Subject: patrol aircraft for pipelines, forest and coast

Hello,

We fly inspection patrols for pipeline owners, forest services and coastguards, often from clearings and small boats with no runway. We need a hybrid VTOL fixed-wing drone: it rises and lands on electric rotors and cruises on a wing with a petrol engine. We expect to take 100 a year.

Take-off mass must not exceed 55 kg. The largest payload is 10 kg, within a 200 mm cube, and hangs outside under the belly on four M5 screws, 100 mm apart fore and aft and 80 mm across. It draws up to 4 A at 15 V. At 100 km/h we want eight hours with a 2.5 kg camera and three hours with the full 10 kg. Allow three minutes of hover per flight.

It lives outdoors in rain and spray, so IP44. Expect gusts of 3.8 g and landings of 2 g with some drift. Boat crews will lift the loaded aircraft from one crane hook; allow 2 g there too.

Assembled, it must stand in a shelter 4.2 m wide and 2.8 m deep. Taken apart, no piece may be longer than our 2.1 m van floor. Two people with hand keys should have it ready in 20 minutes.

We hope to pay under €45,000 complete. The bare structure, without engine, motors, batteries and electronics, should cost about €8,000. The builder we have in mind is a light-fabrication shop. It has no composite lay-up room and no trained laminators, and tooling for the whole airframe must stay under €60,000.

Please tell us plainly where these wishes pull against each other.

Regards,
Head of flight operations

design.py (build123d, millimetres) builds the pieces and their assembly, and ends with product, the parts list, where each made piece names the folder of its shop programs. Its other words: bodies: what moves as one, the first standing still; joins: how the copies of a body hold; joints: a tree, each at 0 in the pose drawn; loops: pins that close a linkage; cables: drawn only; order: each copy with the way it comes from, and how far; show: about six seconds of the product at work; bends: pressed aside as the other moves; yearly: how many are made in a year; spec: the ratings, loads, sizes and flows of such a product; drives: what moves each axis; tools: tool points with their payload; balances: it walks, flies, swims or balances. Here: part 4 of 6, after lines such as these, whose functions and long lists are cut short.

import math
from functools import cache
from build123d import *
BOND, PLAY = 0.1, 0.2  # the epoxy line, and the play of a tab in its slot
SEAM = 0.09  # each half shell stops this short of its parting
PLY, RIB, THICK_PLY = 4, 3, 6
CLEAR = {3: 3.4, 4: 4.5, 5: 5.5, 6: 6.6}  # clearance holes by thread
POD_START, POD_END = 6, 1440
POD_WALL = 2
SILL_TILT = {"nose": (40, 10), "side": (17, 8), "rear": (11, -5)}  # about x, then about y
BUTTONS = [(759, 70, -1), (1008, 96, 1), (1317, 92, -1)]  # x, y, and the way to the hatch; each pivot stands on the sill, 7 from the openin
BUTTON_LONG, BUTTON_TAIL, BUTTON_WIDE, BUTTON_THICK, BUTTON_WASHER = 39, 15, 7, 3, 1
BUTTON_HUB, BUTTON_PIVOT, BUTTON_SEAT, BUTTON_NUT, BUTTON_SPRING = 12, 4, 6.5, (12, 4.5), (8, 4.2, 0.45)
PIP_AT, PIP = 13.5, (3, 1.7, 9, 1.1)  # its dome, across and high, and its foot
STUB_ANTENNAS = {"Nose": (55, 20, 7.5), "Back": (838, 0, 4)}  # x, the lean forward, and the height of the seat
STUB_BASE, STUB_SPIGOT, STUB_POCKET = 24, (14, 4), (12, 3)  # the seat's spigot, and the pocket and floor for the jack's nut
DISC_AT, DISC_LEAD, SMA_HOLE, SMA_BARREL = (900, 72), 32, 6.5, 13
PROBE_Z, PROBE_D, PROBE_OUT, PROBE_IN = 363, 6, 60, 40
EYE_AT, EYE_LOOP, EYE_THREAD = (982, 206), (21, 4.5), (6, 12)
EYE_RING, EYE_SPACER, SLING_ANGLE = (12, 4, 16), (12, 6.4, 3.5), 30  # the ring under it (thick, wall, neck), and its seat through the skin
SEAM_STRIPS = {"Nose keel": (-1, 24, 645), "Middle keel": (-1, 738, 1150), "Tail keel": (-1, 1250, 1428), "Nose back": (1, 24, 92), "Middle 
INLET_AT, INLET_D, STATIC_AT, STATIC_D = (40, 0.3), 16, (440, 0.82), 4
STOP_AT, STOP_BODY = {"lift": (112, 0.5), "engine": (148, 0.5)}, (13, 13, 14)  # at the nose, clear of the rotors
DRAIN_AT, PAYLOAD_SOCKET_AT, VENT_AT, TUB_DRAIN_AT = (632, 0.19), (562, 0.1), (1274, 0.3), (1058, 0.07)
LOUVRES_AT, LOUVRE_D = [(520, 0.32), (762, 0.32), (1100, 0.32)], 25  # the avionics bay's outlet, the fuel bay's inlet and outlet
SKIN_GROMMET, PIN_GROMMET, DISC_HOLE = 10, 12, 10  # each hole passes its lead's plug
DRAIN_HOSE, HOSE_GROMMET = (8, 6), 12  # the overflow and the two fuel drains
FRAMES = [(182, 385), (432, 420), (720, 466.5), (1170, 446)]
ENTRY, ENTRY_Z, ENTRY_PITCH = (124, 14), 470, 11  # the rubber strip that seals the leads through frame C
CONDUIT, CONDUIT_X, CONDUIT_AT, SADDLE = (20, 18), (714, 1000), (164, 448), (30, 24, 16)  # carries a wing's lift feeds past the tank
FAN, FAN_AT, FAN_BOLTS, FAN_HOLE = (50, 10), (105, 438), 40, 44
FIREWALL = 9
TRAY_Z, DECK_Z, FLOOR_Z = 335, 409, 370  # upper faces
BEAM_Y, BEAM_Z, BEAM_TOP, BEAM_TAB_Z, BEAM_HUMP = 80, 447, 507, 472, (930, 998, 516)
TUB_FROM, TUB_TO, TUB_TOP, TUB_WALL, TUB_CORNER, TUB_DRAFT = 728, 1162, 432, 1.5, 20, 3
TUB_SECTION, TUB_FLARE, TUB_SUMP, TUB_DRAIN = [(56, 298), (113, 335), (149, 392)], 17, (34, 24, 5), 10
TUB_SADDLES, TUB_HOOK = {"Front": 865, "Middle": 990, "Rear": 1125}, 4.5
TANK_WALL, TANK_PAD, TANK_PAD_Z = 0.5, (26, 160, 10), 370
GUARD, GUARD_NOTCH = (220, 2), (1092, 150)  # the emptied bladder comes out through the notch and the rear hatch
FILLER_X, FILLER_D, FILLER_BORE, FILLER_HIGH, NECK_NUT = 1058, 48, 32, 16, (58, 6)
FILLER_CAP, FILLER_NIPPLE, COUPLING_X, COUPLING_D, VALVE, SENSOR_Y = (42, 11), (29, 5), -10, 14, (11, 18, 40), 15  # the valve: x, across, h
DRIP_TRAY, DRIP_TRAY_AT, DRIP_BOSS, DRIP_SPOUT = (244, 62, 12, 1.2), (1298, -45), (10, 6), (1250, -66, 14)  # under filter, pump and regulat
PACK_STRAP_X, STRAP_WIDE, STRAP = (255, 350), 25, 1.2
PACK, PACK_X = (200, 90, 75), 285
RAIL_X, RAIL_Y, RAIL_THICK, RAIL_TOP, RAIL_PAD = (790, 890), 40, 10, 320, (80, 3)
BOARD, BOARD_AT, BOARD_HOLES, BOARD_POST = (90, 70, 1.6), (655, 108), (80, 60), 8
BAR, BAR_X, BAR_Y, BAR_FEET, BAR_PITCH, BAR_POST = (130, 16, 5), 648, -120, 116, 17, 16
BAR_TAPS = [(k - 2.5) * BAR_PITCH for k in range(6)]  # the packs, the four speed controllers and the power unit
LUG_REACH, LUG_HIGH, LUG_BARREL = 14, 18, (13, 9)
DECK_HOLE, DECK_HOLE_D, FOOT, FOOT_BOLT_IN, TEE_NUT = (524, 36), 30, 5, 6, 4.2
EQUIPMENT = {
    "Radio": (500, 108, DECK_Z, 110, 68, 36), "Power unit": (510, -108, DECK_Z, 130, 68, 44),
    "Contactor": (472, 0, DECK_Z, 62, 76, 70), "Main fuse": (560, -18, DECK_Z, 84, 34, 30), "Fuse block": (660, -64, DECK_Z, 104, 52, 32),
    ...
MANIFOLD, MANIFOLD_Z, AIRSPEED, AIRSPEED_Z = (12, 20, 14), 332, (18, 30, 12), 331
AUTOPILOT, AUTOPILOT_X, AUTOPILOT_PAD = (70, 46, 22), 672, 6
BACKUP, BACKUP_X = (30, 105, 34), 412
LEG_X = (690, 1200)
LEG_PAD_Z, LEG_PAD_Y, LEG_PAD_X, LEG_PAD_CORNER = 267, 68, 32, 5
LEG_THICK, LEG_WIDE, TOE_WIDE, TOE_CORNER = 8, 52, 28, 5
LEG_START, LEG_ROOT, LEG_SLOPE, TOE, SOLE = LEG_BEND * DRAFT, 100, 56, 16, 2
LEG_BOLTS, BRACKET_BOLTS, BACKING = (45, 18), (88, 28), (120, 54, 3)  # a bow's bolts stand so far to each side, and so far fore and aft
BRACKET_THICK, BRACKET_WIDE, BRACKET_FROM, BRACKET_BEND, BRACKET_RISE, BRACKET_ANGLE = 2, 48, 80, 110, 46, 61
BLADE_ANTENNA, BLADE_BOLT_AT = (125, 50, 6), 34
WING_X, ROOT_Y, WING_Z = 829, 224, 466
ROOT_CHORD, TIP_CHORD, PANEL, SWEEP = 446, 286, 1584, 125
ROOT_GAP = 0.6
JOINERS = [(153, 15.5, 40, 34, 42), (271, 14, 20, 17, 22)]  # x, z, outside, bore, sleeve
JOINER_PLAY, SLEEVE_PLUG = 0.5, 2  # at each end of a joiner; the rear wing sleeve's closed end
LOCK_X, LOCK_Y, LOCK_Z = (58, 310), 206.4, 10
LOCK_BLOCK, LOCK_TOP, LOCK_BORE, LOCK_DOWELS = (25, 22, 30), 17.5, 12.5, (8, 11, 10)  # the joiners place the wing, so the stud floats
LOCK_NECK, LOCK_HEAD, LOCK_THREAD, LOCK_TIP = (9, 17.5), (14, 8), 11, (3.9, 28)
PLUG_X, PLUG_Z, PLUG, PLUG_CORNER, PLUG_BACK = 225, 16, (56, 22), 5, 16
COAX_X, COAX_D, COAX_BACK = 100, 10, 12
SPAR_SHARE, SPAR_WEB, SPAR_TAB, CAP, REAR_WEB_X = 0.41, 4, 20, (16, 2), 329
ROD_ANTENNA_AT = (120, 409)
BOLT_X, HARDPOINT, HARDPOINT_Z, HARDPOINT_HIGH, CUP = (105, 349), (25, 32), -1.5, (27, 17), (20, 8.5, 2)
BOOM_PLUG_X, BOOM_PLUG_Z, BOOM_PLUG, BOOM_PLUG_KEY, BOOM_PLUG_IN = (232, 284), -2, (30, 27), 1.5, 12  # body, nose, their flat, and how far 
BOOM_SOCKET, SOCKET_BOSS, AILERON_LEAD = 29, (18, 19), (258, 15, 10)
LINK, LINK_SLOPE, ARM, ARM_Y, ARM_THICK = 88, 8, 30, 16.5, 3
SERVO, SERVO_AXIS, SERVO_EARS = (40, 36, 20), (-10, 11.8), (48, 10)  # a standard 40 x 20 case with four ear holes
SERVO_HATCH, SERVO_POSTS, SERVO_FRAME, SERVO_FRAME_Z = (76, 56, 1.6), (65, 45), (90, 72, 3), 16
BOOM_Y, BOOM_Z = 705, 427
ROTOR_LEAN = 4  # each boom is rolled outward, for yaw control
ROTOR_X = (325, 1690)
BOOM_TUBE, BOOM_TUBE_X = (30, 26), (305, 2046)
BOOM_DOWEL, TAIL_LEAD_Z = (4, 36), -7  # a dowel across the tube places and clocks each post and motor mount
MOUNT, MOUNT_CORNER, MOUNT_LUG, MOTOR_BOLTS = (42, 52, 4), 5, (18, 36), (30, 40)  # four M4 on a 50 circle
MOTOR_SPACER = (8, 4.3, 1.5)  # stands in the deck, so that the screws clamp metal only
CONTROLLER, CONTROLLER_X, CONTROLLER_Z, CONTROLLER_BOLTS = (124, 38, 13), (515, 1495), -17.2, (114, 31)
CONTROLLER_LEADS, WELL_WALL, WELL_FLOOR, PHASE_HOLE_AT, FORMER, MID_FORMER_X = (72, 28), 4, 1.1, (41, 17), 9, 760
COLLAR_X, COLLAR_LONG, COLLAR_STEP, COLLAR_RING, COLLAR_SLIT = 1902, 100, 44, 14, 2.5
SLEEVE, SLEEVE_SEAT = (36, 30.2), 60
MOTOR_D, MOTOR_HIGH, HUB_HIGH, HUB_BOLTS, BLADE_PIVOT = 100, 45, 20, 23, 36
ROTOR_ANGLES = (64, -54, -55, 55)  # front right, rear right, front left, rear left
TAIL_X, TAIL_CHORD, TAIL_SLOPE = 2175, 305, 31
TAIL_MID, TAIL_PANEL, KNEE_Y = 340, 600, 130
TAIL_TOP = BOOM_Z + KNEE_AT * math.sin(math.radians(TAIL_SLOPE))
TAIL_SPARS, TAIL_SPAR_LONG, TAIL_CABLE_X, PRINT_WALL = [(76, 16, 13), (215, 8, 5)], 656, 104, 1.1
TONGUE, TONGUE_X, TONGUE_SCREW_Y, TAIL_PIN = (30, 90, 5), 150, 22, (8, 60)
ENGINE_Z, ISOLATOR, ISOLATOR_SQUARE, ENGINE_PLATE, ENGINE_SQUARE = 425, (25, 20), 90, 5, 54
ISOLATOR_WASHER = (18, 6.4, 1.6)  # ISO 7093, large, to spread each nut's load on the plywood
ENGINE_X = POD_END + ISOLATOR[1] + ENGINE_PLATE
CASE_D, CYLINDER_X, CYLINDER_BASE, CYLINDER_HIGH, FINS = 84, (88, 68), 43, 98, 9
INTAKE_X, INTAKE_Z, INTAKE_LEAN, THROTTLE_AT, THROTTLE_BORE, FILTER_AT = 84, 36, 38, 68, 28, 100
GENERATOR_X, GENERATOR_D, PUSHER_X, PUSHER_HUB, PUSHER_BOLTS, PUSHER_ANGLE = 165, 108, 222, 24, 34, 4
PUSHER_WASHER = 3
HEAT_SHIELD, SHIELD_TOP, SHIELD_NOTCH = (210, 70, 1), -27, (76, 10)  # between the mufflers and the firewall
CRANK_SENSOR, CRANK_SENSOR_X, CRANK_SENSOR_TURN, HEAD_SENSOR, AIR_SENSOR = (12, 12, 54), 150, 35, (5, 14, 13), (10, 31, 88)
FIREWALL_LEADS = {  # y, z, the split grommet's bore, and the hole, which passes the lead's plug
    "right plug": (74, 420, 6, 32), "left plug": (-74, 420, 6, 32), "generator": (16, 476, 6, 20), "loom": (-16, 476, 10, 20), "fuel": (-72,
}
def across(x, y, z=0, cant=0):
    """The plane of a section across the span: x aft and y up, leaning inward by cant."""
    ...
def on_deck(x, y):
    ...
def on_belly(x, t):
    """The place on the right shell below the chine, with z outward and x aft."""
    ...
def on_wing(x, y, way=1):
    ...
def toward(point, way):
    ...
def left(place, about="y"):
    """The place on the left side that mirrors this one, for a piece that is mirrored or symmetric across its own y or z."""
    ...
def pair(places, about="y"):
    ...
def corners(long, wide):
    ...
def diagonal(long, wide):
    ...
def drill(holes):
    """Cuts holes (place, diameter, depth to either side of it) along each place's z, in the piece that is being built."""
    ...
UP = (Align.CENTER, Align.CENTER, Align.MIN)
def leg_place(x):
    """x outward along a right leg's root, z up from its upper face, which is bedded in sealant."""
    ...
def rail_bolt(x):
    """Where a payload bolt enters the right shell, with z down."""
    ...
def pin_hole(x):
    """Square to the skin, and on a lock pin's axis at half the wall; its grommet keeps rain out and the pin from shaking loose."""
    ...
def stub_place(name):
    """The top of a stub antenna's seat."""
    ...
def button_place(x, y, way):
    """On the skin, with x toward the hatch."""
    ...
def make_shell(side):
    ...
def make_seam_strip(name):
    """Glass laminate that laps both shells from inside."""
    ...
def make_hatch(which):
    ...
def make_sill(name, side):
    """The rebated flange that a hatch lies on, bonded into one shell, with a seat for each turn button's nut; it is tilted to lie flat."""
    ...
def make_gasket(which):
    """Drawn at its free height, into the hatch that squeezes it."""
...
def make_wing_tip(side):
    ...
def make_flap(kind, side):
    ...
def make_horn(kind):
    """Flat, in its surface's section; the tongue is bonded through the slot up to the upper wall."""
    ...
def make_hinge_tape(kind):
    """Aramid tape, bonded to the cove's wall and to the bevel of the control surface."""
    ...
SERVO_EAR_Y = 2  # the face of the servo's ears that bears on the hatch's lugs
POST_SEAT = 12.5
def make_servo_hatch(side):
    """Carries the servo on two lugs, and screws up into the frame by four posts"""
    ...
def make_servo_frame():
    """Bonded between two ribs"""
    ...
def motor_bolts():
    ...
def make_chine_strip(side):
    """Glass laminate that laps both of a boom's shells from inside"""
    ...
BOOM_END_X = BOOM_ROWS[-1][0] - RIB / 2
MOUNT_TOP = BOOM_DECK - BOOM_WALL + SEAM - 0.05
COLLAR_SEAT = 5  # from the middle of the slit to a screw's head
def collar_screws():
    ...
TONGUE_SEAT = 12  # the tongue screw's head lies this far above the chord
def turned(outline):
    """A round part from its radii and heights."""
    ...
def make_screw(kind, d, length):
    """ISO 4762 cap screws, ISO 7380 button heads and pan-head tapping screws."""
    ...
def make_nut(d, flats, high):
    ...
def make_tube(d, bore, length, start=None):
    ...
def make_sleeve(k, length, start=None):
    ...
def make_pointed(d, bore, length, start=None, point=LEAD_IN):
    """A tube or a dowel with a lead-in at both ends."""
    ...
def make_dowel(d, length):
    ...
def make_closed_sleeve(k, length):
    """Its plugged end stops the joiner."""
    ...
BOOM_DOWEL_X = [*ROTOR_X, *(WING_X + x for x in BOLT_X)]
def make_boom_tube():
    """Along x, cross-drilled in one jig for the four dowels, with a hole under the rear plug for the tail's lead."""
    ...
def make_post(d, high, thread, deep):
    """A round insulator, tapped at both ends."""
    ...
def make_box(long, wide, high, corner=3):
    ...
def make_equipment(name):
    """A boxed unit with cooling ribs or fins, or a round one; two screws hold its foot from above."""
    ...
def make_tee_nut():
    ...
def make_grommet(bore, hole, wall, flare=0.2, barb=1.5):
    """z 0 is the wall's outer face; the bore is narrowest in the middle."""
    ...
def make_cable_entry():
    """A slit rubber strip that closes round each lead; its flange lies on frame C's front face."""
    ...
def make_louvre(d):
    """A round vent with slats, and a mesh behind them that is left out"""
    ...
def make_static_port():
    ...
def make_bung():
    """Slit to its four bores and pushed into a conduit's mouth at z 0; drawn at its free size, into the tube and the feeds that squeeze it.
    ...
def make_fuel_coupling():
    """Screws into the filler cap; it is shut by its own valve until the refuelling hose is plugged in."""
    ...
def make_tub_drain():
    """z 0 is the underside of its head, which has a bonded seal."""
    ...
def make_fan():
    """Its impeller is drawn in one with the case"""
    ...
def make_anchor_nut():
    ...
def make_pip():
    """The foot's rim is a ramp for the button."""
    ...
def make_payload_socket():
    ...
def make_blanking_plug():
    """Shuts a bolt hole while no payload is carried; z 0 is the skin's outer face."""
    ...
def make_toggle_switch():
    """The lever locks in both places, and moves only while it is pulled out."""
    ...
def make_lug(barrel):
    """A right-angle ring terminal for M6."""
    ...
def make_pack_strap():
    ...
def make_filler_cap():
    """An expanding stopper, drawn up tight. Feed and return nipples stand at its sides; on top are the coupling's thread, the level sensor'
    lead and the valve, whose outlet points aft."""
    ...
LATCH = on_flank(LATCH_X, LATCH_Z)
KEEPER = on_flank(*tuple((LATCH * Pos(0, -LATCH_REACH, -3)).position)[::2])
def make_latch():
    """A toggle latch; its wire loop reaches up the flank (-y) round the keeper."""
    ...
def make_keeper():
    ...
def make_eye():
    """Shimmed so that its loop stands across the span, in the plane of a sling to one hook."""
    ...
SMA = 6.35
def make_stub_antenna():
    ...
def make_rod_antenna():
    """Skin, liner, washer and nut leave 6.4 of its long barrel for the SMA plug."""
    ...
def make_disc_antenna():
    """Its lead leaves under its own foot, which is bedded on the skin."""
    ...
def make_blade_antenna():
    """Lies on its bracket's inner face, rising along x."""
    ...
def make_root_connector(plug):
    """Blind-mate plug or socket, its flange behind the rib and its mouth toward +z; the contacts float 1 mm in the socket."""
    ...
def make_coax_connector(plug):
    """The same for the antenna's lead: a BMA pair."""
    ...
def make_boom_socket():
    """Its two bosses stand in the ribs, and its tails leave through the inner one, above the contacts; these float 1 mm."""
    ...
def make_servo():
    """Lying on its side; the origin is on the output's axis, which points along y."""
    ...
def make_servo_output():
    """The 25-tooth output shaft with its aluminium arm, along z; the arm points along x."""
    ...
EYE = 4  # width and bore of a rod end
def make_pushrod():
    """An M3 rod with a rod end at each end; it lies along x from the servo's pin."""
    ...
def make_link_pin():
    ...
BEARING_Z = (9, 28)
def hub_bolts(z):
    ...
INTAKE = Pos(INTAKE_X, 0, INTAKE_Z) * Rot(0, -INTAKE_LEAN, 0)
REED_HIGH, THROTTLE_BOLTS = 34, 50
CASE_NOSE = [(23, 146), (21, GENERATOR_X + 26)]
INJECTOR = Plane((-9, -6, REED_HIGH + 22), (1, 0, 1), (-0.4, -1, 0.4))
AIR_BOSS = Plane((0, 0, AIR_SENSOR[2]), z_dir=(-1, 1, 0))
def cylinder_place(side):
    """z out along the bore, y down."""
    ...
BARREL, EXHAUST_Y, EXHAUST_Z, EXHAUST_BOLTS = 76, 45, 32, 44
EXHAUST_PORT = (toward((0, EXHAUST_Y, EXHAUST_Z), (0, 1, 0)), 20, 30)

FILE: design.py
def make_cylinder():
    with BuildPart() as cylinder:
        add(make_box(74, 70, 8, 8))
        Cylinder(31, BARREL, align=UP)
        for k in range(FINS):
            with Locations((0, 0, BARREL - 2 - 7 * k)):
                add(make_box(92 - 2 * k, 86 - k, 2, 22))
        with Locations((0, 0, EXHAUST_Z)):
            Box(EXHAUST_BOLTS + 14, EXHAUST_Y, 24, align=(Align.CENTER, Align.MIN, Align.CENTER))
        drill([(Pos(0, 0, 0), 52, BARREL - 6), EXHAUST_PORT, *((toward((way * EXHAUST_BOLTS / 2, EXHAUST_Y, EXHAUST_Z), (0, 1, 0)), 5, 12) for way in (-1, 1))])
    return cylinder.part


def make_cylinder_head():
    high = CYLINDER_HIGH - BARREL
    with BuildPart() as head:
        add(make_box(88, 82, high, 22))
        with Locations((0, 0, 6)), GridLocations(0, 8, 1, 9):
            Box(100, 5.5, high, align=UP, mode=Mode.SUBTRACT)
        with Locations((0, 0, 6)):
            Cylinder(16, high, align=UP, mode=Mode.SUBTRACT)
    return head.part


def make_plug_cap():
    """The spark plug with its shielded elbow, whose lead leaves along +y."""
    with BuildPart() as cap:
        add(turned([(0, 0), (8, 0), (8, 10), (10, 10), (10, 38), (7, 42), (0, 42)]))
        with Locations((0, 0, 31)):
            Cylinder(6, 24, rotation=(-90, 0, 0), align=UP)
    return cap.part


MUFFLER_DEEP = 42


def make_muffler():
    """In its cylinder's frame."""
    outlet = Plane((0, EXHAUST_Y + 24, 48), z_dir=(0, 0.15, 1))
    with BuildPart() as muffler:
        with Locations((0, EXHAUST_Y, EXHAUST_Z)):
            Box(104, MUFFLER_DEEP, 52, align=(Align.CENTER, Align.MIN, Align.CENTER))
        fillet(muffler.edges(), 12)
        add(Solid.make_cylinder(13, 98, outlet))
        drill([(outlet.location * Pos(0, 0, 45), 23, 65), EXHAUST_PORT, *((toward((way * EXHAUST_BOLTS / 2, EXHAUST_Y, EXHAUST_Z), (0, 1, 0)), CLEAR[5], 50) for way in (-1, 1))])
    return muffler.part


def make_crankshaft():
    """Along z: the journal that leaves the case, the propeller's hub and its pilot."""
    hub = GENERATOR_X + 38
    with BuildPart() as shaft:
        add(turned([(0, 130.1), (10, 130.1), (10, hub), (26, hub), (26, PUSHER_X), (5, PUSHER_X), (5, PUSHER_X + PUSHER_HUB + 8), (0, PUSHER_X + PUSHER_HUB + 8)]))
        with Locations((0, 0, PUSHER_X)), PolarLocations(PUSHER_BOLTS / 2, 6):
            Hole(2.5, 16)
    return shaft.part


def make_crank_sensor():
    """Along the crankshaft's z, on the case's nose; it reads the trigger magnet in the generator rotor's rim across 1 mm."""
    wide, long, reach = CRANK_SENSOR
    with BuildPart() as sensor:
        with Locations((0, 0, CRANK_SENSOR_X)):
            Box(reach, wide, long, align=(Align.MAX, Align.CENTER, Align.MIN))
        add(turned([(0, CASE_NOSE[0][1]), *CASE_NOSE, (0, CASE_NOSE[1][1])]), mode=Mode.SUBTRACT)
    return sensor.part


def make_generator_stator():
    with BuildPart() as stator:
        with BuildSketch(Plane.XY.offset(GENERATOR_X)):
            Circle(33)
            with PolarLocations(39, 18):
                Rectangle(16, 9)
            Circle(22.2, mode=Mode.SUBTRACT)
        extrude(amount=24)
    return stator.part


def make_generator_rotor():
    r = GENERATOR_D / 2
    with BuildPart() as rotor:
        add(turned([(10, 38), (10, 30), (r - 6, 28), (r - 6, -2), (r, -2), (r, 28), (r - 6, 34), (28, 38)]).translate((0, 0, GENERATOR_X)))
        with PolarLocations(37, 6):
            Hole(7, 300)
    return rotor.part


def make_throttle_body():
    """Along the intake's z, with the injector on its left, the air sensor on its right and the servo's pad aft."""
    with BuildPart() as body:
        with BuildSketch(Plane.XY.offset(REED_HIGH)):
            SlotCenterToCenter(THROTTLE_BOLTS, 14, rotation=90)
            Circle(21)
        extrude(amount=6)
        add(turned([(0, REED_HIGH), (19, REED_HIGH), (19, FILTER_AT), (17, FILTER_AT), (17, FILTER_AT + 10), (0, FILTER_AT + 10)]))
        with Locations((0, 0, THROTTLE_AT)):
            Box(24, 22, 40, align=(Align.MIN, Align.CENTER, Align.CENTER))
        add([Solid.make_cylinder(7, 34, INJECTOR), Solid.make_cylinder(AIR_SENSOR[0] / 2, AIR_SENSOR[1], AIR_BOSS)])
        drill([(Pos(0, 0, THROTTLE_AT), THROTTLE_BORE, 60), (toward((4, 0, THROTTLE_AT), (1, 0, 0)), 6, 21.5),
               *((Pos(0, way * THROTTLE_BOLTS / 2, REED_HIGH), CLEAR[5], 7) for way in (-1, 1))])
    return body.part


def make_throttle_servo():
    with BuildPart() as servo:
        with Locations((24, 0, THROTTLE_AT - 2)):
            Box(28, 20, 38, align=(Align.MIN, Align.CENTER, Align.CENTER))
        fillet(servo.edges().filter_by(Axis.X), 2)
        drill([(toward((24, 0, THROTTLE_AT), (1, 0, 0)), 6, 10)])
    return servo.part


def make_throttle_valve():
    with BuildPart() as valve:
        with Locations((0, 0, THROTTLE_AT)):
            Cylinder(THROTTLE_BORE / 2 - 0.45, 1.2)
            with Locations((8.25, 0, 0)):
                Cylinder(2.97, 51.3, rotation=(0, 90, 0))
    return valve.part


def make_air_filter():
    return turned([(17, 0), (22, 0), (22, 6), (30, 8), (30, 13), (28.5, 13), (27, 34), (28.5, 34), (28, 39), (22, 42), (0, 43), (0, 38), (17, 38)])


# ---------------------------------------------------------------- where the copies stand: right side first, then left

WING = Pos(WING_X, ROOT_Y, WING_Z)
BOOM_LEVEL = Pos(0, BOOM_Y, BOOM_Z)
BOOM = BOOM_LEVEL * Rot(-ROTOR_LEAN, 0, 0)
BOOMS = pair([BOOM])
TAIL_FOOT = Pos(TAIL_X, BOOM_Y, BOOM_Z) * Rot(-TAIL_SLOPE, 0, 0)
TAIL = TAIL_FOOT * Pos(0, -TAIL_MID, 0)
TAIL_MIDDLE = Pos(TAIL_X, 0, TAIL_TOP)
ENGINE = Pos(ENGINE_X, 0, ENGINE_Z)
CRANK = ENGINE * Rot(0, 90, 0)
PUSHER = CRANK * Rot(0, 0, 90 - PUSHER_ANGLE)
CYLINDERS = [ENGINE * cylinder_place(side) for side in (1, -1)]
MOTORS = [boom * Pos(x, 0, MOUNT_TOP + MOTOR_SPACER[2]) for boom in BOOMS for x in ROTOR_X]
ROTORS = [motor * Rot(0, 0, angle) for motor, angle in zip(MOTORS, ROTOR_ANGLES)]
LEGS = pair([leg_place(x) for x in LEG_X])
SURFACES = {"wing": WING, "tail": TAIL}
ALONG_X, ALONG_Y, OVER = Rot(0, 90, 0), Rot(-90, 0, 0), Rot(180, 0, 0)
COLLAR = BOOM_LEVEL * Pos(COLLAR_X, 0, 0) * Plane((0, 0, 0), (0, 1, 0), (1, 0, 0)).location
COLLARS = [COLLAR, Pos(0, -2 * BOOM_Y, 0) * COLLAR]
BLADE_PLACE = LEGS[2] * bracket_arm() * Pos(BLADE_BOLT_AT, 0, BRACKET_THICK / 2)
BAR_TOP = DECK_Z + BAR_POST + BAR[2]
BAR_STUDS = [Pos(BAR_X + x, BAR_Y, BAR_TOP) for x in BAR_TAPS]
BAR_POSTS = [(BAR_X + way * BAR_FEET / 2, BAR_Y) for way in (-1, 1)]
BOARD_POSTS = [(BOARD_AT[0] + a, BOARD_AT[1] + b) for a, b in corners(*BOARD_HOLES)]
CONTROLLER_SEAT = CONTROLLER_Z - SEAM - 0.18
FOOT_BOLTS = [at for floor in (DECK_Z, FLOOR_Z) for at in equipment_holes(floor)]
TRAY_BOLTS = [at for at in FOOT_BOLTS if at[2] == FLOOR_Z + DRIP_BOSS[1]]
SLEEVE_X = (COLLAR_X + COLLAR_STEP + BOND, TAIL_X + SLEEVE_SEAT - BOND)

SLEEVE_ENDS = (RIBS[3][0] - RIB / 2 - BOND, RIBS[1][0] + 8)  # the main wing sleeve stops on rib D, the rear one passes through rib B


def upright(x):
    """For a flat piece drawn as seen from behind."""
    return Plane.YZ.offset(x).location


def linkage(kind):
    """The hinge, the servo's shaft and the servo hatch of a right control surface."""
    hinge = SURFACES[kind] * HINGES[kind]
    return hinge, hinge * SERVO_SHAFT, SURFACES[kind] * servo_bay(kind)


def per_surface(place, about="y"):
    return pair([p for kind in SURFACES for p in place(*linkage(kind))], about)


DOWN_ARM = Plane((0, 0, 0), (0, 0, -1), (0, 1, 0)).location
PIN_Y = ARM_Y + ARM_THICK / 2
BUTTON_PLACES = pair([button_place(*row) for row in BUTTONS])
STUB_PLACES = [stub_place(name) for name in STUB_ANTENNAS]
EYE_SEATS = pair([Pos(*EYE_AT, MAIN_SLEEVE_AT.Z + EYE_RING_TOP)])
FILLER = Pos(FILLER_X, 0, BEAM_Z + FILLER_HIGH)
UNDER_ROD = WING * on_wing(*ROD_ANTENNA_AT) * Pos(0, 0, -LINER_SEAT - BOND) * OVER
ISOLATORS = [toward((POD_END, y, ENGINE_Z + z), (1, 0, 0)) for y, z in corners(ISOLATOR_SQUARE, ISOLATOR_SQUARE)]
FAN_FACE = upright(FRAMES[1][0] - PLY / 2)
STOPS = [on_belly(*at) for at in STOP_AT.values()]
GROMMETS = sorted({row[2:] for row in FIREWALL_LEADS.values()})

SIDED = {  # the right copy's place; the left piece is its mirror image
    "fuselage shell": Pos(), **{f"{name} sill": Rot(-x, -y, 0) for name, (x, y) in SILL_TILT.items()},
    **dict.fromkeys(("upper wing skin", "lower wing skin", "upper liner", "lower liner", "nose strip", "trailing strip", "wing tip"), WING),
    "aileron": linkage("wing")[0] * Rot(0, droop("wing"), 0), "ruddervator": linkage("tail")[0] * Rot(0, droop("tail"), 0),
    "pylon": BOOM_LEVEL, "tail pod": TAIL_FOOT, "tail knee": TAIL_MIDDLE,
}
PLACES = {
    **{f"Right {name}": [place] for name, place in SIDED.items()},
    **{f"Left {name}": [left(place)] for name, place in SIDED.items()},
    **{name: [Pos()] for name in ("Front hatch", "Rear hatch", "Front gasket", "Rear gasket", "Probe socket", "Tank", "Tank tub", *(f"{name} strip" for name in SEAM_STRIPS))},
    "Button washer": BUTTON_PLACES, "Turn button": [p * Pos(0, 0, BUTTON_THICK / 2 + BUTTON_WASHER) for p in BUTTON_PLACES],
    "Button spring": [p * Pos(0, 0, BUTTON_THICK + BUTTON_WASHER) for p in BUTTON_PLACES], "Button nut": [p * Pos(0, 0, -BUTTON_SEAT) * OVER for p in BUTTON_PLACES],
    "Button screw": [p * Pos(0, 0, BUTTON_THICK + BUTTON_WASHER + BUTTON_SPRING[2]) for p in BUTTON_PLACES],
    "Detent pip": [on_deck(*tuple((p * Pos(PIP_AT, 0, 0)).position)[:2]) for p in BUTTON_PLACES],
    "Latch": pair([LATCH]), "Keeper": pair([KEEPER * Pos(0, -0.05, -0.05)]),
    "Probe": [toward((PROBE_IN, 0, PROBE_Z), (-1, 0, 0))],
    "Stub antenna": STUB_PLACES, "Stub nut": [p * Pos(0, 0, -STUB_POCKET[1]) * OVER for p in STUB_PLACES],
    **{f"{name} antenna seat": [stub_place(name)] for name in STUB_ANTENNAS},
    "Disc antenna": pair([on_deck(*DISC_AT) * Pos(0, 0, 0.05)]),
    "Eye": [p * Pos(0, 0, EYE_SPACER[2]) for p in EYE_SEATS], "Eye spacer": EYE_SEATS,
    "Eye ring": pair([across(MAIN_SLEEVE_AT.X, EYE_AT[1], MAIN_SLEEVE_AT.Z).location], "z"),
    "Air inlet": [on_belly(*INLET_AT)], "Louvre": pair([on_belly(*at) for at in LOUVRES_AT]), "Static port": pair([on_belly(*STATIC_AT)]),
    "Static manifold": [Pos(FRAMES[1][0] + (PLY + MANIFOLD[0]) / 2, 0, MANIFOLD_Z - MANIFOLD[2] / 2)],
    "Bulkhead seal": [upright(FRAMES[2][0])], "Cable entry": [upright(FRAMES[2][0] - PLY / 2) * Pos(0, ENTRY_Z, 0)],
    "Conduit": pair([Pos(sum(CONDUIT_X) / 2, *CONDUIT_AT) * ALONG_X]), "Conduit saddle": pair([Pos(MAIN_SLEEVE_AT + (0, CONDUIT_AT[0], 0))]),
    "Conduit bung": pair([toward((x, *CONDUIT_AT), (way, 0, 0)) for x, way in zip(CONDUIT_X, (-1, 1))]),
    "Fan": [FAN_FACE * Pos(side * FAN_AT[0], FAN_AT[1], -FAN[1]) for side in (1, -1)], "Fan screw": [FAN_FACE * Pos(y, z, -FAN[1]) * OVER for y, z in fan_bolts()],
    **{f"Frame {'ABCD'[k]}": [upright(x)] for k, (x, _) in enumerate(FRAMES)},
    "Firewall": [upright(POD_END - FIREWALL / 2)],
    **{f"Grommet {bore} x {hole}": [toward((POD_END, *row[:2]), (1, 0, 0)) for row in FIREWALL_LEADS.values() if row[2:] == (bore, hole)] for bore, hole in GROMMETS},
    "Skin grommet": [left(on_belly(*DRAIN_AT))], "Hose grommet": [on_belly(*TUB_DRAIN_AT), *pair([on_belly(*VENT_AT)])],
    "Pin grommet": pair([pin_hole(x) for x in LOCK_X]),
    "Battery tray": [Pos(0, 0, TRAY_Z - PLY / 2)], "Avionics deck": [Pos(0, 0, DECK_Z - PLY / 2)], "Rear floor": [Pos(0, 0, FLOOR_Z - PLY / 2)],
    "Wing beam": pair([across(0, BEAM_Y).location], "z"),
    "Stub rib": pair([across(WING_X, STUB_RIB_Y, WING_Z).location], "z"),
    "Lock block": [Pos(WING_X + x, side * LOCK_Y, WING_Z + LOCK_Z) * Rot(0, 0, 90 - 90 * side) for side in (1, -1) for x in LOCK_X],
    "Lock pin": pair([Pos(WING_X + x, LOCK_Y, WING_Z + LOCK_Z + LOCK_TOP) for x in LOCK_X]),
    "Lock dowel": pair([Pos(WING_X + x, ROOT_Y - ROOT_GAP, WING_Z + z) * Rot(90, 0, 0) for at in LOCK_X for x, z in lock_dowels(at, LOCK_Z)]),
    **{f"{name} socket": pair([Pos(WING_X + x, STUB_RIB_Y - THICK_PLY / 2, WING_Z + PLUG_Z) * ALONG_Y]) for name, x in (("Root", PLUG_X), ("Coax", COAX_X))},
    **{f"{size} {what}": [Pos(WING_X + x, 0, WING_Z + z) * ALONG_Y] for size, (x, z, *_) in zip(("Main", "Rear"), JOINERS) for what in ("centre sleeve", "joiner")},
    "Filler cap": [FILLER], "Fuel coupling": [FILLER * Pos(COUPLING_X, 0, FILLER_CAP[1])], "Neck nut": [Pos(FILLER_X, 0, TANK_TOP + GUARD[1])],
    "Tank guard": [Pos(0, 0, TANK_TOP + GUARD[1] / 2)], "Tank pad": [Pos(FRAMES[k][0] + way * PLY / 2, 0, TANK_PAD_Z) * Rot(0, 90 * way, 0) for k, way in ((2, 1), (3, -1))],
    **{f"{name} tub saddle": [upright(x)] for name, x in TUB_SADDLES.items()},
    "Tub drain": [sump_place() * Pos(0, 0, TUB_WALL)], "Drain nut": [sump_place() * OVER], "Drip tray": [Pos(0, 0, FLOOR_Z)],
    "Lift pack": pair([Pos(PACK_X, PACK[1] / 2 + 1, TRAY_Z)]), "Pack strap": [Pos(x, 0, 0) for x in PACK_STRAP_X],
    "Backup pack": [Pos(BACKUP_X, 0, TRAY_Z)], "Airspeed sensor": [Pos(FRAMES[0][0] - PLY / 2, 0, AIRSPEED_Z) * Rot(0, -90, 0)],
    **{name: [Pos(row[:3]) * Pos(0, 0, raised(name))] for name, row in EQUIPMENT.items()},
    "Equipment screw": [Pos(at) * Pos(0, 0, FOOT) for at in FOOT_BOLTS if at not in TRAY_BOLTS], "Tray screw": [Pos(at) * Pos(0, 0, FOOT) for at in TRAY_BOLTS],
    "Tee nut": [*(Pos(x, y, floor - PLY) for floor in (DECK_Z, FLOOR_Z) for x, y, _ in equipment_holes(floor)), *(FAN_FACE * Pos(y, z, PLY) * OVER for y, z in fan_bolts())],
    "Autopilot pad": [Pos(AUTOPILOT_X, 0, DECK_Z)], "Autopilot": [Pos(AUTOPILOT_X, 0, DECK_Z + AUTOPILOT_PAD)],
    "Stop switch": STOPS, "Switch nut": [p * Pos(0, 0, 0.05) for p in STOPS],
    "Servo board": [Pos(*BOARD_AT, DECK_Z + BOARD_POST)], "Board spacer": [Pos(x, y, DECK_Z) for x, y in BOARD_POSTS],
    "Spacer screw": [Pos(x, y, DECK_Z - PLY) * OVER for x, y in BOARD_POSTS], "Board screw": [Pos(x, y, DECK_Z + BOARD_POST + BOARD[2]) for x, y in BOARD_POSTS],
    "Bus bar": [Pos(BAR_X, BAR_Y, BAR_TOP - BAR[2] / 2)], "Bar insulator": [Pos(x, y, DECK_Z) for x, y in BAR_POSTS],
    "Insulator screw": [*(Pos(x, y, DECK_Z - PLY) * OVER for x, y in BAR_POSTS), *(Pos(x, y, BAR_TOP) for x, y in BAR_POSTS)],
    "Main lug": BAR_STUDS[:1], "Cable lug": BAR_STUDS[1:], "Terminal washer": [p * Pos(0, 0, 1.5) for p in BAR_STUDS], "Terminal screw": [p * Pos(0, 0, 2) for p in BAR_STUDS],
    **{f"{end} payload rail": [upright(x)] for end, x in zip(("Front", "Rear"), RAIL_X)}, "Rail pad": [Pos(x, 0, RAIL_SADDLE) for x in RAIL_X],
    "Blanking plug": pair([rail_bolt(x) for x in RAIL_X]),
    "Payload socket": [on_belly(*PAYLOAD_SOCKET_AT)], "Socket nut": [on_belly(*PAYLOAD_SOCKET_AT) * Pos(0, 0, -POD_WALL - 0.16) * OVER],
    # legs
    "Leg": LEGS[2:], "Sole": [leg * leg_line()[3] * Pos(TOE / 2 - 1, 0, -LEG_THICK / 2 - SOLE) for leg in LEGS],
    "Backing plate": [Pos(x, 0, LEG_PAD_Z + POD_WALL + 0.05) * Rot(0, 0, 90) for x in LEG_X],
    **{f"{end} leg frame": [upright(leg_frame_x(k))] for k, end in enumerate(("Front", "Rear"))}, "Leg cheek": pair([cheek_place(0), cheek_place(1)], "z"),
    "Leg bolt": [leg * bolt * Pos(0, 0, -LEG_THICK) * OVER for leg in LEGS for bolt in leg_bolts()[:2]],
    "Antenna bracket": [LEGS[2]], "Blade antenna": [BLADE_PLACE],
    "Bracket screw": [*(LEGS[2] * p * Pos(0, 0, BRACKET_THICK) for p in bracket_bolts()),
                      *(BLADE_PLACE * Pos(0, way * BRACKET_BOLTS[1] / 2, -BRACKET_THICK) * OVER for way in (-1, 1))],
    # wings
    **{f"Rib {'ABCDEFGHJ'[k]}": pair([WING * rib_place(k)], "z") for k in range(len(RIBS))},
    "Rib grommet": pair([WING * rib_place(k) * Pos(*AILERON_LEAD[:2], RIB / 2) for k in (2, 3)]),
    "Spar web": pair([WING * Pos(spar_x(0), 0, 0) * Rot(0, 0, 90 - math.degrees(SPAR_SWEEP)) * Rot(90, 0, 0)], "z"),
    "Rear web": pair([WING * upright(REAR_WEB_X)], "z"),
    "Spar cap": pair([WING * Plane(cap_place(way).position, y_dir.cross(Plane(cap_place(way)).z_dir), Plane(cap_place(way)).z_dir).location
                      for way in (1, -1) for y_dir in [on_wing(spar_x(PANEL), PANEL, way).position - on_wing(spar_x(0), 0, way).position]]),
    **{f"{size} wing sleeve": pair([WING * Pos(x, 0.3, z) * ALONG_Y]) for size, (x, z, *_) in zip(("Main", "Rear"), JOINERS)},
    "Lock stud": pair([WING * Plane((x, STUD_Y, LOCK_Z), (0, 0, 1), (0, 1, 0)).location for x in LOCK_X]),
    **{f"{name} plug": pair([WING * Pos(x, STUD_Y, PLUG_Z) * Rot(90, 0, 0)]) for name, x in (("Root", PLUG_X), ("Coax", COAX_X))},
    "Hardpoint dowel": pair([WING * Pos(x, BOOM_AT - 20, z) * ALONG_Y for at in BOLT_X for x, z in hardpoint_dowels(at, HARDPOINT_Z)]),
    **{f"{end} hardpoint": pair([WING * Pos(x, BOOM_AT, HARDPOINT_Z)]) for end, x in zip(("Front", "Rear"), BOLT_X)},
    "Bolt cup": pair([WING * Pos(BOLT_X[0], BOOM_AT, HARDPOINT_Z + HARDPOINT_HIGH[0])]),
    "Front boom bolt": pair([WING * Pos(BOLT_X[0], BOOM_AT, HARDPOINT_Z + HARDPOINT_HIGH[0] + CUP[2])]),
    "Rear boom bolt": pair([WING * Pos(BOLT_X[1], BOOM_AT, HARDPOINT_Z + HARDPOINT_HIGH[1])]),
    "Boom socket": pair([WING * Pos(x, BOOM_AT, BOOM_PLUG_Z) for x in BOOM_PLUG_X]),
    "Rod antenna": pair([WING * on_wing(*ROD_ANTENNA_AT) * Pos(0, 0, 0.01)]), "Rod washer": pair([UNDER_ROD]), "Rod nut": pair([UNDER_ROD * Pos(0, 0, 1.6)]),
    # control surfaces: the wing's copy, then the tail's
    **{f"{name} horn": pair([linkage(kind)[0] * Rot(0, droop(kind), 0) * across(0, ARM_Y).location], "z") for name, kind in (("Aileron", "wing"), ("Ruddervator", "tail"))},
    **{f"{name} hinge": pair([linkage(kind)[0] * Pos(0, sum(FLAP_SPAN[kind]) / 2, 0)]) for name, kind in (("Aileron", "wing"), ("Ruddervator", "tail"))},
    "Servo frame": per_surface(lambda hinge, shaft, bay: [bay * Pos(0, 0, SERVO_FRAME_Z)]),
    "Right servo hatch": [linkage(kind)[2] for kind in SURFACES], "Left servo hatch": [left(linkage(kind)[2]) for kind in SURFACES],
    "Servo": per_surface(lambda hinge, shaft, bay: [bay * Pos(SERVO_AXIS[0], 0, SERVO_AXIS[1])], "z"),
    "Servo output": per_surface(lambda hinge, shaft, bay: [shaft * DOWN_ARM]),
    "Servo screw": per_surface(lambda hinge, shaft, bay: [bay * Pos(x, SERVO_EAR_Y + 2.5, SERVO_AXIS[1] + z) * ALONG_Y for x, z in corners(*SERVO_EARS)]),
    "Hatch screw": per_surface(lambda hinge, shaft, bay: [bay * Pos(x, y, POST_SEAT) * OVER for x, y in corners(*SERVO_POSTS)]),
    "Pushrod": per_surface(lambda hinge, shaft, bay: [shaft * Pos(0, PIN_Y + EYE / 2 + 0.2, -ARM) * Rot(0, -LINK_SLOPE, 0) * ALONG_Y]),
    "Link pin": per_surface(lambda hinge, shaft, bay: [p * Pos(0, PIN_Y, -ARM) * ALONG_Y for p in (shaft, hinge)]),
    # booms
    **dict.fromkeys(("Boom tube", "Upper boom shell", "Lower boom shell", "Right chine strip", "Left chine strip"), BOOMS),
    "Boom dowel": pair([BOOM * Pos(x, -BOOM_DOWEL[1] / 2, 0) * ALONG_Y for x in BOOM_DOWEL_X]),
    "Boom post": pair([BOOM_LEVEL * upright(WING_X + x) for x in BOLT_X], "z"),
    "Motor mount": [boom * Pos(x, 0, 0) for boom in BOOMS for x in ROTOR_X],
    "Boom former": [boom * upright(x) for boom in BOOMS for x in sorted([MID_FORMER_X, *(c + way * CONTROLLER_BOLTS[0] / 2 for c in CONTROLLER_X for way in (-1, 1))])],
    "Boom end": [boom * upright(BOOM_END_X) for boom in BOOMS],
    "Boom plug": pair([WING * Pos(x, BOOM_AT, BOOM_PLUG_Z - BOND) for x in BOOM_PLUG_X]),
    "Speed controller": [boom * Pos(x, 0, CONTROLLER_SEAT) for boom in BOOMS for x in CONTROLLER_X],
    "Controller screw": [boom * Pos(x + a, b, CONTROLLER_SEAT - 3) * OVER for boom in BOOMS for x in CONTROLLER_X for a, b in diagonal(*CONTROLLER_BOLTS)],
    "Motor stator": MOTORS, "Motor bell": ROTORS,
    **{f"Motor bearing {ring} ring": [motor * Pos(0, 0, z) for motor in MOTORS for z in BEARING_Z] for ring in ("inner", "outer")},
    "Motor spacer": [boom * Pos(x, y, MOUNT_TOP) for boom in BOOMS for x, y in motor_bolts()],
    "Motor screw": [boom * Pos(x, y, MOUNT_TOP - MOUNT[2]) * OVER for boom in BOOMS for x, y in motor_bolts()],
    "Propeller hub": [rotor * Pos(0, 0, MOTOR_HIGH) for rotor in ROTORS],
    "Hub screw": [rotor * p for rotor in ROTORS for p in hub_bolts(MOTOR_HIGH + HUB_HIGH - 4)],
    **{f"{name} blade": [ROTORS[k] * Pos(0, 0, MOTOR_HIGH + HUB_HIGH / 2) * Rot(0, 0, turn) for k in rotors for turn in (0, 180)]
       for name, rotors in (("Anticlockwise", (0, 3)), ("Clockwise", (1, 2)))},
    "Tail collar": COLLARS, "Collar screw": [collar * Pos(r, COLLAR_SEAT, z) * ALONG_Y for collar in COLLARS for r, z in collar_screws()],
    "Tail socket": pair([BOOM_LEVEL * Pos(BOOM_TUBE_X[1], 0, 0) * ALONG_X]),
    # tail
    "Tail plug": pair([BOOM_LEVEL * Pos(BOOM_TUBE_X[1] + 0.2, 0, 0) * Rot(0, -90, 0)]),
    "Tail sleeve": pair([BOOM_LEVEL * Pos(sum(SLEEVE_X) / 2, 0, 0) * ALONG_X]),
    **dict.fromkeys(("Outer tail skin", "Inner tail skin", "Tail nose strip", "Tail cove strip"), pair([TAIL])),
    "Tail rib": pair([TAIL * across(0, way * y).location for y in (SERVO_RIB, SERVO_RIB / 2 + TAIL_PANEL / 4, (TAIL_PANEL - RIB) / 2) for way in (1, -1)], "z"),
    **{f"{size} tail spar": pair([TAIL * Pos(x, 0, 0) * ALONG_Y]) for size, (x, _, _) in zip(("Main", "Rear"), TAIL_SPARS)},
    "Tail tongue": [TAIL_MIDDLE * Pos(TONGUE_X, 0, 0)], "Tail pin": [TAIL_MIDDLE * Pos(TAIL_SPARS[0][0], 0, 0) * ALONG_Y],
    "Tail screw": [TAIL_MIDDLE * Pos(TONGUE_X, TONGUE_SCREW_Y, TONGUE_SEAT)],
    # engine
    "Engine isolator": ISOLATORS, "Isolator washer": [p * Pos(0, 0, -FIREWALL - ISOLATOR_WASHER[2]) for p in ISOLATORS],
    "Isolator nut": [p * Pos(0, 0, -FIREWALL - ISOLATOR_WASHER[2]) * OVER for p in ISOLATORS],
    "Isolator screw": [p * Pos(0, 0, ISOLATOR[1] + ENGINE_PLATE + HEAT_SHIELD[2] * (p.position.Z < ENGINE_Z)) for p in ISOLATORS],
    "Heat shield": [upright(ENGINE_X + HEAT_SHIELD[2] / 2) * Pos(0, ENGINE_Z, 0)],
    "Crank sensor": [CRANK * Rot(0, 0, CRANK_SENSOR_TURN)], "Head sensor": [p * Pos(0, -HEAD_SENSOR[2], BARREL + 6) for p in CYLINDERS],
    "Engine plate": [upright(ENGINE_X - ENGINE_PLATE / 2) * Pos(0, ENGINE_Z, 0)],
    "Engine screw": [ENGINE * toward((-ENGINE_PLATE, y, z), (-1, 0, 0)) for y, z in corners(ENGINE_SQUARE, ENGINE_SQUARE)],
    "Crankcase": [ENGINE], "Cylinder": CYLINDERS, "Cylinder head": [p * Pos(0, 0, BARREL) for p in CYLINDERS],
    "Spark plug": [p * Pos(0, 0, BARREL + 6) * Rot(0, 0, 90 * side) for p, side in zip(CYLINDERS, (1, -1))],
    "Muffler": CYLINDERS, "Muffler screw": [p * Pos(way * EXHAUST_BOLTS / 2, EXHAUST_Y + MUFFLER_DEEP, EXHAUST_Z) * ALONG_Y for p in CYLINDERS for way in (-1, 1)],
    "Crankshaft": [PUSHER], "Generator stator": [CRANK], "Generator rotor": [PUSHER],
    "Pusher": [PUSHER * Pos(0, 0, PUSHER_X + PUSHER_HUB / 2) * OVER], "Pusher washer": [PUSHER * Pos(0, 0, PUSHER_X + PUSHER_HUB + PUSHER_WASHER / 2)],
    "Pusher screw": [PUSHER * Rot(0, 0, 60 * k) * Pos(PUSHER_BOLTS / 2, 0, PUSHER_X + PUSHER_HUB + PUSHER_WASHER) for k in range(6)],
    **{name: [ENGINE * INTAKE] for name in ("Throttle body", "Throttle servo", "Throttle valve")},
    "Throttle screw": [ENGINE * INTAKE * Pos(0, way * THROTTLE_BOLTS / 2, REED_HIGH + 6) for way in (-1, 1)],
    "Air filter": [ENGINE * INTAKE * Pos(0, 0, FILTER_AT)],
}


def stand(name, piece):
    return [place * piece for place in PLACES[name]]


if __name__ == "__main__":
    assembly = Compound(children=[
        *stand("Right fuselage shell", make_shell(1)),  # Right fuselage shell
        *stand("Left fuselage shell", make_shell(-1)),  # Left fuselage shell
        *stand("Nose keel strip", make_seam_strip("Nose keel")),  # Nose keel strip
        *stand("Middle keel strip", make_seam_strip("Middle keel")),  # Middle keel strip
        *stand("Tail keel strip", make_seam_strip("Tail keel")),  # Tail keel strip
        *stand("Nose back strip", make_seam_strip("Nose back")),  # Nose back strip
        *stand("Middle back strip", make_seam_strip("Middle back")),  # Middle back strip
        *stand("Tail back strip", make_seam_strip("Tail back")),  # Tail back strip
        *stand("Front hatch", make_hatch("front")),  # Front hatch
        *stand("Rear hatch", make_hatch("rear")),  # Rear hatch
        *stand("Right nose sill", make_sill("nose", 1)),  # Right nose sill
        *stand("Left nose sill", make_sill("nose", -1)),  # Left nose sill
        *stand("Right side sill", make_sill("side", 1)),  # Right side sill
        *stand("Left side sill", make_sill("side", -1)),  # Left side sill
        *stand("Right rear sill", make_sill("rear", 1)),  # Right rear sill
        *stand("Left rear sill", make_sill("rear", -1)),  # Left rear sill
        *stand("Front gasket", make_gasket("front")),  # Front gasket
        *stand("Rear gasket", make_gasket("rear")),  # Rear gasket
        *stand("Turn button", make_turn_button()),  # Turn button
        *stand("Button washer", make_tube(BUTTON_HUB, 4.3, BUTTON_WASHER, 0)),  # Button washer
        *stand("Button spring", make_tube(*BUTTON_SPRING, 0)),  # Button spring
        *stand("Button screw", make_screw("button", BUTTON_PIVOT, 16)),  # Button screw
        *stand("Button nut", make_anchor_nut()),  # Button nut
        *stand("Detent pip", make_pip()),  # Detent pip
        *stand("Latch", make_latch()),  # Latch
        *stand("Keeper", make_keeper()),  # Keeper
        *stand("Probe socket", make_probe_socket()),  # Probe socket
        *stand("Probe", make_probe()),  # Probe
        *stand("Stub antenna", make_stub_antenna()),  # Stub antenna
        *stand("Stub nut", make_nut(SMA, 8, 2)),  # Stub nut
        *stand("Nose antenna seat", make_antenna_seat("Nose")),  # Nose antenna seat
        *stand("Back antenna seat", make_antenna_seat("Back")),  # Back antenna seat
        *stand("Disc antenna", make_disc_antenna()),  # Disc antenna
        *stand("Eye", make_eye()),  # Eye
        *stand("Eye spacer", make_tube(*EYE_SPACER, 0)),  # Eye spacer
        *stand("Eye ring", make_eye_ring()),  # Eye ring
        *stand("Air inlet", make_louvre(INLET_D)),  # Air inlet
        *stand("Louvre", make_louvre(LOUVRE_D)),  # Louvre
        *stand("Static port", make_static_port()),  # Static port
        *stand("Static manifold", make_box(*MANIFOLD)),  # Static manifold
        *stand("Frame A", make_frame(0)),  # Frame A
        *stand("Frame B", make_frame(1)),  # Frame B
        *stand("Frame C", make_bulkhead()),  # Frame C
        *stand("Bulkhead seal", make_bulkhead_seal()),  # Bulkhead seal
        *stand("Cable entry", make_cable_entry()),  # Cable entry
        *stand("Conduit", make_tube(*CONDUIT, CONDUIT_X[1] - CONDUIT_X[0])),  # Conduit
        *stand("Conduit saddle", make_conduit_saddle()),  # Conduit saddle
        *stand("Conduit bung", make_bung()),  # Conduit bung
        *stand("Fan", make_fan()),  # Fan
        *stand("Fan screw", make_screw("button", 3, 16)),  # Fan screw
        *stand("Frame D", make_frame(3)),  # Frame D
        *stand("Firewall", make_firewall()),  # Firewall
        *stand("Battery tray", make_battery_tray()),  # Battery tray
        *stand("Avionics deck", make_avionics_deck()),  # Avionics deck
        *stand("Rear floor", make_rear_floor()),  # Rear floor
        *stand("Grommet 5 x 10", make_grommet(5, 10, FIREWALL)),  # Grommet 5 x 10
        *stand("Grommet 6 x 20", make_grommet(6, 20, FIREWALL)),  # Grommet 6 x 20
        *stand("Grommet 6 x 32", make_grommet(6, 32, FIREWALL)),  # Grommet 6 x 32
        *stand("Grommet 10 x 20", make_grommet(10, 20, FIREWALL)),  # Grommet 10 x 20
        *stand("Skin grommet", make_grommet(3, SKIN_GROMMET, POD_WALL, 2.5)),  # Skin grommet
        *stand("Hose grommet", make_grommet(DRAIN_HOSE[0], HOSE_GROMMET, POD_WALL, 0.5)),  # Hose grommet
        *stand("Pin grommet", make_grommet(LOCK_NECK[0] - 0.5, PIN_GROMMET, POD_WALL, 1.1)),  # Pin grommet
        *stand("Wing beam", make_wing_beam()),  # Wing beam
        *stand("Stub rib", make_stub_rib()),  # Stub rib
        *stand("Lock block", make_lock_block()),  # Lock block
        *stand("Lock pin", make_lock_pin()),  # Lock pin
        *stand("Lock dowel", make_dowel(3, 16)),  # Lock dowel
        *stand("Root socket", make_root_connector(False)),  # Root socket
        *stand("Coax socket", make_coax_connector(False)),  # Coax socket
        *stand("Main centre sleeve", make_sleeve(0, 2 * (ROOT_Y - ROOT_GAP))),  # Main centre sleeve
        *stand("Rear centre sleeve", make_sleeve(1, 2 * (ROOT_Y - ROOT_GAP))),  # Rear centre sleeve

        *stand("Main joiner", make_pointed(*JOINERS[0][2:4], 2 * (ROOT_Y + SLEEVE_ENDS[0] - JOINER_PLAY))),  # Main joiner
        *stand("Rear joiner", make_pointed(*JOINERS[1][2:4], 2 * (ROOT_Y + SLEEVE_ENDS[1] - JOINER_PLAY))),  # Rear joiner
        *stand("Tank", make_tank()),  # Tank
        *stand("Filler cap", make_filler_cap()),  # Filler cap
        *stand("Fuel coupling", make_fuel_coupling()),  # Fuel coupling
        *stand("Neck nut", make_tube(NECK_NUT[0], FILLER_D, NECK_NUT[1], 0)),  # Neck nut
        *stand("Tank guard", make_tank_guard()),  # Tank guard
        *stand("Tank tub", make_tank_tub()),  # Tank tub
        *stand("Front tub saddle", make_tub_saddle("Front")),  # Front tub saddle
        *stand("Middle tub saddle", make_tub_saddle("Middle")),  # Middle tub saddle
        *stand("Rear tub saddle", make_tub_saddle("Rear")),  # Rear tub saddle
        *stand("Tub drain", make_tub_drain()),  # Tub drain
        *stand("Drain nut", make_nut(TUB_DRAIN, 14, 3)),  # Drain nut
        *stand("Drip tray", make_drip_tray()),  # Drip tray
        *stand("Tank pad", make_box(*TANK_PAD)),  # Tank pad
        *stand("Lift pack", make_box(*PACK, 6)),  # Lift pack
        *stand("Pack strap", make_pack_strap()),  # Pack strap
        *stand("Backup pack", make_box(*BACKUP)),  # Backup pack
        *stand("Airspeed sensor", make_box(*AIRSPEED)),  # Airspeed sensor
        *stand("Radio", make_equipment("Radio")),  # Radio
        *stand("Power unit", make_equipment("Power unit")),  # Power unit
        *stand("Contactor", make_equipment("Contactor")),  # Contactor
        *stand("Main fuse", make_equipment("Main fuse")),  # Main fuse
        *stand("Fuse block", make_equipment("Fuse block")),  # Fuse block
        *stand("Charge fuse", make_equipment("Charge fuse")),  # Charge fuse
        *stand("Branch fuse block", make_equipment("Branch fuse block")),  # Branch fuse block
        *stand("Satellite receiver", make_equipment("Satellite receiver")),  # Satellite receiver
        *stand("Engine controller", make_equipment("Engine controller")),  # Engine controller
        *stand("Ignition unit", make_equipment("Ignition unit")),  # Ignition unit
        *stand("Fuel filter", make_equipment("Fuel filter")),  # Fuel filter
        *stand("Fuel pump", make_equipment("Fuel pump")),  # Fuel pump
        *stand("Fuel regulator", make_equipment("Fuel regulator")),  # Fuel regulator
        *stand("Equipment screw", make_screw("button", 3, 10)),  # Equipment screw
        *stand("Tray screw", make_screw("button", 3, 16)),  # Tray screw
        *stand("Tee nut", make_tee_nut()),  # Tee nut
        *stand("Autopilot pad", make_box(*AUTOPILOT[:2], AUTOPILOT_PAD)),  # Autopilot pad
        *stand("Autopilot", make_box(*AUTOPILOT)),  # Autopilot
        *stand("Stop switch", make_toggle_switch()),  # Stop switch
        *stand("Switch nut", make_nut(6, 8, 1.6)),  # Switch nut
        *stand("Servo board", make_servo_board()),  # Servo board
        *stand("Board spacer", make_nut(3, 5.5, BOARD_POST)),  # Board spacer
        *stand("Spacer screw", make_screw("button", 3, 8)),  # Spacer screw
        *stand("Board screw", make_screw("button", 3, 5)),  # Board screw
        *stand("Bus bar", make_bus_bar()),  # Bus bar
        *stand("Bar insulator", make_post(14, BAR_POST, 4, 7)),  # Bar insulator
        *stand("Insulator screw", make_screw("button", 4, 10)),  # Insulator screw
        *stand("Main lug", make_lug(LUG_BARREL[0])),  # Main lug
        *stand("Cable lug", make_lug(LUG_BARREL[1])),  # Cable lug
        *stand("Terminal washer", make_tube(12, 6.4, 0.5, 0)),  # Terminal washer
        *stand("Terminal screw", make_screw("button", 6, 8)),  # Terminal screw
        *stand("Front payload rail", make_payload_rail(0)),  # Front payload rail
        *stand("Rear payload rail", make_payload_rail(1)),  # Rear payload rail
        *stand("Rail pad", make_box(RAIL_THICK, *RAIL_PAD)),  # Rail pad
        *stand("Blanking plug", make_blanking_plug()),  # Blanking plug
        *stand("Payload socket", make_payload_socket()),  # Payload socket
        *stand("Socket nut", make_nut(12, 15, 3)),  # Socket nut
        *stand("Leg", make_leg()),  # Leg
        *stand("Sole", make_box(TOE - 4, TOE_WIDE - 4, SOLE)),  # Sole
        *stand("Backing plate", make_backing_plate()),  # Backing plate
        *stand("Leg cheek", make_leg_cheek()),  # Leg cheek
        *stand("Front leg frame", make_leg_frame(0)),  # Front leg frame
        *stand("Rear leg frame", make_leg_frame(1)),  # Rear leg frame
        *stand("Leg bolt", make_screw("cap", 5, 25)),  # Leg bolt
        *stand("Antenna bracket", make_antenna_bracket()),  # Antenna bracket
        *stand("Blade antenna", make_blade_antenna()),  # Blade antenna
        *stand("Bracket screw", make_screw("button", 4, 8)),  # Bracket screw
        *stand("Right upper wing skin", make_wing_skin(1, 1)),  # Right upper wing skin
        *stand("Left upper wing skin", make_wing_skin(1, -1)),  # Left upper wing skin
        *stand("Right lower wing skin", make_wing_skin(-1, 1)),  # Right lower wing skin
        *stand("Left lower wing skin", make_wing_skin(-1, -1)),  # Left lower wing skin
        *stand("Right upper liner", make_liner(1, 1)),  # Right upper liner
        *stand("Left upper liner", make_liner(1, -1)),  # Left upper liner
        *stand("Right lower liner", make_liner(-1, 1)),  # Right lower liner
        *stand("Left lower liner", make_liner(-1, -1)),  # Left lower liner
        *stand("Right nose strip", make_nose_strip(1)),  # Right nose strip
        *stand("Left nose strip", make_nose_strip(-1)),  # Left nose strip
        *stand("Right trailing strip", make_trailing_strip(1)),  # Right trailing strip
        *stand("Left trailing strip", make_trailing_strip(-1)),  # Left trailing strip
        *stand("Right wing tip", make_wing_tip(1)),  # Right wing tip
        *stand("Left wing tip", make_wing_tip(-1)),  # Left wing tip
        *stand("Rib A", make_rib(0)),  # Rib A
        *stand("Rib B", make_rib(1)),  # Rib B
        *stand("Rib C", make_rib(2)),  # Rib C
        *stand("Rib D", make_rib(3)),  # Rib D
        *stand("Rib E", make_rib(4)),  # Rib E
        *stand("Rib F", make_rib(5)),  # Rib F
        *stand("Rib G", make_rib(6)),  # Rib G
        *stand("Rib H", make_rib(7)),  # Rib H
        *stand("Rib J", make_rib(8)),  # Rib J
        *stand("Rib grommet", make_grommet(3, AILERON_LEAD[2], RIB, barb=0.5)),  # Rib grommet
        *stand("Spar web", make_web(True)),  # Spar web
        *stand("Rear web", make_web(False)),  # Rear web
        *stand("Spar cap", make_spar_cap()),  # Spar cap
        *stand("Main wing sleeve", make_sleeve(0, SLEEVE_ENDS[0] - 0.3, 0)),  # Main wing sleeve
        *stand("Rear wing sleeve", make_closed_sleeve(1, SLEEVE_ENDS[1] - 0.3)),  # Rear wing sleeve
        *stand("Lock stud", make_lock_stud()),  # Lock stud
        *stand("Root plug", make_root_connector(True)),  # Root plug
        *stand("Coax plug", make_coax_connector(True)),  # Coax plug
        *stand("Front hardpoint", make_hardpoint(HARDPOINT_HIGH[0])),  # Front hardpoint
        *stand("Rear hardpoint", make_hardpoint(HARDPOINT_HIGH[1])),  # Rear hardpoint
        *stand("Hardpoint dowel", make_dowel(3, 40)),  # Hardpoint dowel
        *stand("Bolt cup", make_bolt_cup()),  # Bolt cup
        *stand("Front boom bolt", make_screw("cap", 6, 40)),  # Front boom bolt
        *stand("Rear boom bolt", make_screw("cap", 6, 30)),  # Rear boom bolt
        *stand("Boom socket", make_boom_socket()),  # Boom socket
        *stand("Rod antenna", make_rod_antenna()),  # Rod antenna
        *stand("Rod washer", make_tube(18, 6.4, 1.6, 0)),  # Rod washer
        *stand("Rod nut", make_nut(SMA, 8, 2)),  # Rod nut
        *stand("Right aileron", make_flap("wing", 1)),  # Right aileron
        *stand("Left aileron", make_flap("wing", -1)),  # Left aileron
        *stand("Right ruddervator", make_flap("tail", 1)),  # Right ruddervator
        *stand("Left ruddervator", make_flap("tail", -1)),  # Left ruddervator
        *stand("Aileron horn", make_horn("wing")),  # Aileron horn
        *stand("Ruddervator horn", make_horn("tail")),  # Ruddervator horn
        *stand("Aileron hinge", make_hinge_tape("wing")),  # Aileron hinge
        *stand("Ruddervator hinge", make_hinge_tape("tail")),  # Ruddervator hinge
        *stand("Servo frame", make_servo_frame()),  # Servo frame
        *stand("Right servo hatch", make_servo_hatch(1)),  # Right servo hatch
        *stand("Left servo hatch", make_servo_hatch(-1)),  # Left servo hatch
        *stand("Servo", make_servo()),  # Servo
        *stand("Servo output", make_servo_output()),  # Servo output
        *stand("Servo screw", make_screw("tapping", 2.9, 9.5)),  # Servo screw
        *stand("Hatch screw", make_screw("tapping", 2.9, 9.5)),  # Hatch screw
        *stand("Pushrod", make_pushrod()),  # Pushrod
        *stand("Link pin", make_link_pin()),  # Link pin
        *stand("Boom tube", make_boom_tube()),  # Boom tube
        *stand("Boom dowel", make_dowel(*BOOM_DOWEL)),  # Boom dowel
        *stand("Right chine strip", make_chine_strip(1)),  # Right chine strip
        *stand("Left chine strip", make_chine_strip(-1)),  # Left chine strip
